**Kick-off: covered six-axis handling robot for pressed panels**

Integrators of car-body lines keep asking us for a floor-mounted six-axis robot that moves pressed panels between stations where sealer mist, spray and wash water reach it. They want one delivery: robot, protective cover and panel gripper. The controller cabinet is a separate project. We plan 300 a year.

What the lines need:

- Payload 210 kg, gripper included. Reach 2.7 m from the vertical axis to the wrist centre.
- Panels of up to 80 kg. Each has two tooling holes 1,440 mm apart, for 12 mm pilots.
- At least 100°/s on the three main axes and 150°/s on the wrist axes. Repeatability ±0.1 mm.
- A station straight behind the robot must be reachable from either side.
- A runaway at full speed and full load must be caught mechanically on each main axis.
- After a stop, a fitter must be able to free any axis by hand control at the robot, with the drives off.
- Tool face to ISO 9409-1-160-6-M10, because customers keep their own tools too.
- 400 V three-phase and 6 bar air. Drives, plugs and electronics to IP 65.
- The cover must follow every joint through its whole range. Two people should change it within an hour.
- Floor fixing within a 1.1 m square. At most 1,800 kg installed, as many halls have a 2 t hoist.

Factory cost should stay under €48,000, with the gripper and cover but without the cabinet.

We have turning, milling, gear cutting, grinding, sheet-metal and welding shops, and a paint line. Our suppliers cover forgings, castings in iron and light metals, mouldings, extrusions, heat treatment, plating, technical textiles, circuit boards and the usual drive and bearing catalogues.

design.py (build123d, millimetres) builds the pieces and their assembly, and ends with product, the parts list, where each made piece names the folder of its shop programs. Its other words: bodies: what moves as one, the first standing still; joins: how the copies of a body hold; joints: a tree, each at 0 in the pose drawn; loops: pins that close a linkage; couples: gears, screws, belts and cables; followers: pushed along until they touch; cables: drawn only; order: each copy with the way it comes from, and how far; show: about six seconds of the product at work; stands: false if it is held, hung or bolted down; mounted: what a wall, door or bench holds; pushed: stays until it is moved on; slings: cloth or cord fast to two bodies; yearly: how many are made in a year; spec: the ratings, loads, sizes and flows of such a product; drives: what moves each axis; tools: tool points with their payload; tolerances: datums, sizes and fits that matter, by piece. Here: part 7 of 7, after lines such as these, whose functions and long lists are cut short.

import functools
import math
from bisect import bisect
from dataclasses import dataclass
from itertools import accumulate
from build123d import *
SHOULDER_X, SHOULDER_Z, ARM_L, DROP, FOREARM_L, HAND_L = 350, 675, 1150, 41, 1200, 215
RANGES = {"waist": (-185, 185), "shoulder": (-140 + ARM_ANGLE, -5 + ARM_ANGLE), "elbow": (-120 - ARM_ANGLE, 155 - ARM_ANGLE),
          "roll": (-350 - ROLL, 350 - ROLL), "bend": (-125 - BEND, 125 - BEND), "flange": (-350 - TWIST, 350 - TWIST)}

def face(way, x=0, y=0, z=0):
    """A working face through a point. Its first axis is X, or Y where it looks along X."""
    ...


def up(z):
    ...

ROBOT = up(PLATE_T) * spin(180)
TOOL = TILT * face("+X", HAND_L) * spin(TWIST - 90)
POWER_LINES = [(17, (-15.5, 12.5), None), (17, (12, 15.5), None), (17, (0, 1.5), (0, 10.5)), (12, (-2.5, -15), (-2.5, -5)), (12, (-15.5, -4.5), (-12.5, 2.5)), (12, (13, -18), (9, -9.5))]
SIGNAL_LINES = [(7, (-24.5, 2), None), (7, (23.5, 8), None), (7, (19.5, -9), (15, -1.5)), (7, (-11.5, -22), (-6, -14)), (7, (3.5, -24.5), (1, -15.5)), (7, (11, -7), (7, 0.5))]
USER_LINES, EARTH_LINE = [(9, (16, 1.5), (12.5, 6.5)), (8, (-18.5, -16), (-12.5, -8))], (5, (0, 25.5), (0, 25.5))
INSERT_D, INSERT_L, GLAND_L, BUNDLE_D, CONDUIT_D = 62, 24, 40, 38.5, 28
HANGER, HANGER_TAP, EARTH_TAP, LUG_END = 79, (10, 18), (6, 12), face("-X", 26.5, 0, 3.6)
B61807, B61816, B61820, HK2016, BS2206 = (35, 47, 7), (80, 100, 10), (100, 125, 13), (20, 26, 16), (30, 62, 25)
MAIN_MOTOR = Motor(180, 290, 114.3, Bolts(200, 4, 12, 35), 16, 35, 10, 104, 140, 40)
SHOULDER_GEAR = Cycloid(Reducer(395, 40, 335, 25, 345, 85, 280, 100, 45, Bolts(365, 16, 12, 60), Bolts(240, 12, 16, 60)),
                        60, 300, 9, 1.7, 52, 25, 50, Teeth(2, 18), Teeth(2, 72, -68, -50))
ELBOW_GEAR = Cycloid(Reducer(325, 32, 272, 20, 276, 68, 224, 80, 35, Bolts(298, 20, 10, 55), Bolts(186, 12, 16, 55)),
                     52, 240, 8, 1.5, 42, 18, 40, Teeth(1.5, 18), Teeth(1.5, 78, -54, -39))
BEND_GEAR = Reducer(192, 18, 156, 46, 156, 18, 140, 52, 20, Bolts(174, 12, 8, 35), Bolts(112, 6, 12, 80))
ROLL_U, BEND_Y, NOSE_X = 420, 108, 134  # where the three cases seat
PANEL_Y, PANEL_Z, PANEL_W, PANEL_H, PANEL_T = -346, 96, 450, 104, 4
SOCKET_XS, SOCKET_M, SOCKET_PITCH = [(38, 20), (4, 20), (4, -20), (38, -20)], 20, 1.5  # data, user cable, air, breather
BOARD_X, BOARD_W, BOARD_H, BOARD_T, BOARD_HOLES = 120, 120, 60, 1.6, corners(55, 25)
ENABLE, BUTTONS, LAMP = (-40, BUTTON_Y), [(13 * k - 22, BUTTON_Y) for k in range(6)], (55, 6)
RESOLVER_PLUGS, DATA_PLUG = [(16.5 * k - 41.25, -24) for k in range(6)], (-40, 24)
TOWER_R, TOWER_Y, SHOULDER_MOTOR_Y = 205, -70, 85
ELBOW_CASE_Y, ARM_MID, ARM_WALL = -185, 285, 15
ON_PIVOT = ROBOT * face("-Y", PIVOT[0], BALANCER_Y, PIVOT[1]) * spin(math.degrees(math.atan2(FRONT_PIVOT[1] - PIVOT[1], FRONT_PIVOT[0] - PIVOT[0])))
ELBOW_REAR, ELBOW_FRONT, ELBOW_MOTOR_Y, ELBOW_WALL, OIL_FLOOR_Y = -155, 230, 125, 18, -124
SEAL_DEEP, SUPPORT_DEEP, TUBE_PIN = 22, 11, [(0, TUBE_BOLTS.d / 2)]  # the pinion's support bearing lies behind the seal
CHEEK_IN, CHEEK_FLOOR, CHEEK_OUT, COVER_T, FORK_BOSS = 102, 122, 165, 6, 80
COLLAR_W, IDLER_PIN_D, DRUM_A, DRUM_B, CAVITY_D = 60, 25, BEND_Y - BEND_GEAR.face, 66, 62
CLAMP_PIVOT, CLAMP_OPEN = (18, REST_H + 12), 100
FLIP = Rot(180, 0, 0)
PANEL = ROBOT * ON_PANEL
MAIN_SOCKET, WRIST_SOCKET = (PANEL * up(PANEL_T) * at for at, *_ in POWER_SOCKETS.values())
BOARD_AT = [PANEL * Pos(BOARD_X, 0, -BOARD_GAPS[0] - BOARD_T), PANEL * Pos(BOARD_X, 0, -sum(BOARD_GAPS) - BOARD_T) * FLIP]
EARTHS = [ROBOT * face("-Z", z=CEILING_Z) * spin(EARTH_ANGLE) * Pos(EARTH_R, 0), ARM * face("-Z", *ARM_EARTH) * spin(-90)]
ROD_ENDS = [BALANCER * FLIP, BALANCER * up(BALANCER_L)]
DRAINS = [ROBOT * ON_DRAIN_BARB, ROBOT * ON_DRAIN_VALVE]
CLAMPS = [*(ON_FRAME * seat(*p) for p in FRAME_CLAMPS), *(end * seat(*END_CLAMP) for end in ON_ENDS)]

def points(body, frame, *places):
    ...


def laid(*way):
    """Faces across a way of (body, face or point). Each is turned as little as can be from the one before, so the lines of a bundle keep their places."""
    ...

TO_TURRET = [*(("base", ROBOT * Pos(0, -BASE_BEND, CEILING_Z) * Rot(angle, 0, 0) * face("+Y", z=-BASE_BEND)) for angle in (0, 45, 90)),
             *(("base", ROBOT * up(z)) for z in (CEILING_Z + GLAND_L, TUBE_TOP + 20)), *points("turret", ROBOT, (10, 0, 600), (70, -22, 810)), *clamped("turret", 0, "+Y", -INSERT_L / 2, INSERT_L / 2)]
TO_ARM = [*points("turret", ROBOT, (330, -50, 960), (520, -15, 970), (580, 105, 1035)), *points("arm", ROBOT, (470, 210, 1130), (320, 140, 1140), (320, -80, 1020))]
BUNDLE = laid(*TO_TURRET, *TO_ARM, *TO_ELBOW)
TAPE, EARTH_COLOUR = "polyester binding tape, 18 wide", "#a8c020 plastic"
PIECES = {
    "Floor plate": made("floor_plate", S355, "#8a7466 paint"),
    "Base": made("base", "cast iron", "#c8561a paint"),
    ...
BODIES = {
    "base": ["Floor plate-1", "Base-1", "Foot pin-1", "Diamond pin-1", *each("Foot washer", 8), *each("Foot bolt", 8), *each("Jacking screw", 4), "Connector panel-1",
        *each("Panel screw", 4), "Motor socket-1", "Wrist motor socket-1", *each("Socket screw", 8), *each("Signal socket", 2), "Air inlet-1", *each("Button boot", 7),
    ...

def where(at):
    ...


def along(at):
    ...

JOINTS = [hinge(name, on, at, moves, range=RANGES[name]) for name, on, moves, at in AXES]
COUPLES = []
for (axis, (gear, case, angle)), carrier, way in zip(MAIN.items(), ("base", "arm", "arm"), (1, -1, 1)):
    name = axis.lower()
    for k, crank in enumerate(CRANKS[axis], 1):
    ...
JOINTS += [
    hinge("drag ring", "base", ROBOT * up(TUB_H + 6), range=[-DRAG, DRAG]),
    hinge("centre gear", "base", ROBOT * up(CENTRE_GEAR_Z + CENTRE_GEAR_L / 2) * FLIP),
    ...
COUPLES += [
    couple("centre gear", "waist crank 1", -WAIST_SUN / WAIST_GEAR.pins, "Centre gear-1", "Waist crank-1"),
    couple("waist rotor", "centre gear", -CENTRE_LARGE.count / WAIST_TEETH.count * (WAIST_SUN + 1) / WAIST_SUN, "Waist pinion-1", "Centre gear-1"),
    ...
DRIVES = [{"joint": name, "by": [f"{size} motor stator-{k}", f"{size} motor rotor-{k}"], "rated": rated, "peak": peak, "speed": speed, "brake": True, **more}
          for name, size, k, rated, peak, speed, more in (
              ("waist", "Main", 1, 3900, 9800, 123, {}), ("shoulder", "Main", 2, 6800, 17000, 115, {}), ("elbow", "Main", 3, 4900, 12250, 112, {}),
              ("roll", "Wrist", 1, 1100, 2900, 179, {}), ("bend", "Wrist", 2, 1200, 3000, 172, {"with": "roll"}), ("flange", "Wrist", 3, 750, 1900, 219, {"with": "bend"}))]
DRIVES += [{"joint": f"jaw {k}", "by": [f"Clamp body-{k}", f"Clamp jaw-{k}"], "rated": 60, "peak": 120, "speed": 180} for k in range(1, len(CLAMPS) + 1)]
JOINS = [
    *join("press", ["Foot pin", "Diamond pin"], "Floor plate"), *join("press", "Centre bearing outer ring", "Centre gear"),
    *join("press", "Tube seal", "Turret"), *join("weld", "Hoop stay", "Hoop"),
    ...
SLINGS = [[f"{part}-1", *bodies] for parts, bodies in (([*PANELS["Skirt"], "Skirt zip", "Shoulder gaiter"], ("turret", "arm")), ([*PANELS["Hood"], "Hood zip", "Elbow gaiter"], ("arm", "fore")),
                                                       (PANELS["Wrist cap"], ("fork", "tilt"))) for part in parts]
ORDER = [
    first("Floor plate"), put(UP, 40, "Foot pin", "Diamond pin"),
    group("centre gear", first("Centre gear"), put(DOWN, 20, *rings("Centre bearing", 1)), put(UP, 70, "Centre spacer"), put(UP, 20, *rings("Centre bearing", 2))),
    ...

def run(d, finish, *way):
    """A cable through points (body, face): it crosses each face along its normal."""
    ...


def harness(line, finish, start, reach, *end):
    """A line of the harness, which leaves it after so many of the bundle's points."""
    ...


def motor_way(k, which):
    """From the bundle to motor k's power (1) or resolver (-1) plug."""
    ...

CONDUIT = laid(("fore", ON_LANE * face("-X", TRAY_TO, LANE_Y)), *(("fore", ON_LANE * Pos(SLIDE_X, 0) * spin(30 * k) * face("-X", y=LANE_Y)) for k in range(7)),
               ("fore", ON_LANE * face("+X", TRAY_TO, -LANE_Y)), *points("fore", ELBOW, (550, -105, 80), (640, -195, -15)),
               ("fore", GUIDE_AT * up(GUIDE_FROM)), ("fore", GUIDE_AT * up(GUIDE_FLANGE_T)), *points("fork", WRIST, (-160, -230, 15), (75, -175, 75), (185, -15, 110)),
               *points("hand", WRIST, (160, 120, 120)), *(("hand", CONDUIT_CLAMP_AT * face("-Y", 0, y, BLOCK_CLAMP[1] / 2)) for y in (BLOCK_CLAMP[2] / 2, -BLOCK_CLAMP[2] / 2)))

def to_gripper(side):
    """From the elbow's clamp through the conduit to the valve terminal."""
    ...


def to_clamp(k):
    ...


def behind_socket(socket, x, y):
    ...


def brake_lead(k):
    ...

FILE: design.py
# Supply, all from the controller's cabinet through the base's panel:
#   400 V three-phase from six drives: 25 A to each main motor (60 A for a second), over 70 A poles of the 24B socket, a 17 mm cable of 4 x 6 mm2 and a pair, and an M40 plug;
#   9 A to each wrist motor (22 A), over 40 A poles of the 10B socket, a 12 mm cable of 4 x 1.5 mm2 and a pair, and an M23 plug; the resolvers' M17 plugs fit neither;
#   earth: a core in each power cable to its motor, which is screwed to turret or elbow housing, and a lead each to the base and the lower arm;
#   24 V, 6 A for the six brakes, fused in the cabinet: from the motor socket over the brake release board, then as a pair in each power cable;
#   24 V, 2 A of standby feed for the release buttons, battery-backed and taken ahead of the stop circuit, from the motor socket to the same board;
#   24 V, 0.3 A for the measurement board, battery-backed too, from the data socket over the board's fuse; it reads each resolver through that motor's signal cable,
#   and each winding's Pt1000 through that cable's fourth pair; the controller slows the cycle when a motor runs hot under the suit, and stops it at 140 C or if a sensor is open or shorted;
#   24 V, 2 A and a field bus for the valve terminal, in the user cable, and from there a sensor cable to each clamp; air at 6 bar in the hose beside it.
# The stop buttons and the door switch lie in the cabinet's circuit, which takes torque, brake current and the release line away, and leaves the standby feed on.
CABLES = [
    *(harness(line, "orange rubber", behind_socket((MAIN_SOCKET, WRIST_SOCKET)[k // 3], 20 * (k % 3) - 20, 3), *motor_way(k, 1)) for k, line in enumerate(POWER_LINES)),
    *(harness(line, "green rubber", BOARD_AT[1] * Pos(*RESOLVER_PLUGS[k], BOARD_T + 7), *motor_way(k, -1)) for k, line in enumerate(SIGNAL_LINES)),
    *(harness(line, "black rubber", PANEL * Pos(*socket, PANEL_T - 12) * FLIP, len(BUNDLE), *to_gripper(side)) for line, socket, side in zip(USER_LINES, SOCKET_XS[1:], (5, -5))),
    run(CONDUIT_D, "black plastic", *CONDUIT),
    run(14, "black rubber", *laid(("base", DRAINS[0] * up(14)), *points("base", ROBOT, (-125, -20, 50), (-225, -90, 72)), ("base", DRAINS[1] * up(-24)))),
    run(5, EARTH_COLOUR, ("base", behind_socket(MAIN_SOCKET, -45, 11)), ("base", EARTHS[0] * LUG_END)),
    harness(EARTH_LINE, EARTH_COLOUR, behind_socket(MAIN_SOCKET, 45, 11), len(TO_TURRET + TO_ARM) - 1, *points("arm", EARTHS[1] * LUG_END, (0, -14, -75)), ("arm", EARTHS[1] * LUG_END)),
    run(6, "green rubber", *laid(("base", PANEL * Pos(*SOCKET_XS[0], PANEL_T - 12) * FLIP), *points("base", PANEL, (40, 15, -130)),
                                 ("base", BOARD_AT[1] * Pos(*DATA_PLUG, BOARD_T + 7) * FLIP))),
    run(6, "black rubber", ("base", behind_socket(MAIN_SOCKET, 45, -11)), ("base", PANEL * face("+X", -10, -3, -46)), ("base", BOARD_AT[0] * face("+X", -BOARD_W / 2, -3, 4))),
    *map(brake_lead, range(len(BUTTONS))),
    *(line for k in range(len(CLAMPS)) for line in to_clamp(k))]


def in_line(x, z, first, *others):
    """Seats (diameter, y, position) on one axis along Y, all H7; the first (diameter, y, y of its face) is their datum."""
    d, y, seated = first
    return {"datums": [[x + d / 2 + 6, seated, z], [x + d / 2, y, z]],
            "features": [{"at": [x, y, z], "d": d, "size": "H7"}, *({"at": [x, y, z], "d": d, "size": "H7", "position": zone} for d, y, zone in others)]}


# The seats that centre the shoulder's and the elbow's pinion, and the two that carry the bend axis.
IN_LINE = {"Turret": in_line(SHOULDER_X, SHOULDER_Z, (SHOULDER_GEAR.shell.spigot_d, TOWER_Y + 15, TOWER_Y), (MAIN_MOTOR.pilot, SHOULDER_MOTOR_Y - 3, 0.02)),
           "Elbow housing": in_line(0, 0, (ELBOW_GEAR.shell.spigot_d, ELBOW_CASE_Y + 15, ELBOW_CASE_Y), (B61807[1], OIL_FLOOR_Y + SEAL_DEEP + SUPPORT_DEEP - 4, 0.03), (MAIN_MOTOR.pilot, ELBOW_MOTOR_Y - 3, 0.06)),
           "Fork": in_line(0, 0, (BEND_GEAR.spigot_d, BEND_Y - 10, BEND_Y), (B61820[1], 6 - CHEEK_FLOOR, 0.045)),
           "Tilt housing": in_line(0, 0, (BEND_GEAR.carrier_d, DRUM_A + 2, DRUM_A + 4), (CAVITY_D, 3 - DRUM_B, 0.04))}
JAWS = [f"jaw {k}" for k in range(1, len(CLAMPS) + 1)]
product = {
    "name": "Six-axis handling robot, 210 kg, with protective suit and panel gripper",
    "yearly": 300,
    "pieces": PIECES,
    "bodies": BODIES,
    "joins": JOINS,
    "joints": JOINTS,
    "couples": COUPLES,
    "loops": [{"between": ["balancer rod", "arm"], "at": where(ROD_ENDS[1]), "axis": along(ON_PIVOT)}],
    "followers": [{"joint": "drag ring", "between": ["Drag ring-1", "Stop buffer-5"], "pushed": True}],
    "slings": SLINGS,
    "drives": DRIVES,
    "tools": [{"on": "Tool flange-1", "at": where(TOOL), "payload_kg": 210}],
    "cables": CABLES,
    "order": ORDER,
    "tolerances": {**IN_LINE, "together": [["Turret", "Balancer bracket"]]},
    "stands": False,
    "mounted": ["Floor plate-1"],
    "show": [{"move": {"waist": 50, "shoulder": 10, "elbow": 8, "roll": -30, "bend": -30, "flange": 20, **dict.fromkeys(JAWS, CLAMP_OPEN)}, "seconds": 1.6},
             {"move": dict.fromkeys(JAWS, 0), "seconds": 0.6},
             {"move": {"waist": -140, "shoulder": -6, "elbow": -10, "roll": 20, "bend": -15, "flange": -90}, "seconds": 2.4},
             {"move": dict.fromkeys(RANGES, 0), "seconds": 1.6}],
    "spec": {"grams": 1440000, "volts": 400, "ip": 65, "mates": [["Tool flange-1", "PCD 160"]]},
}
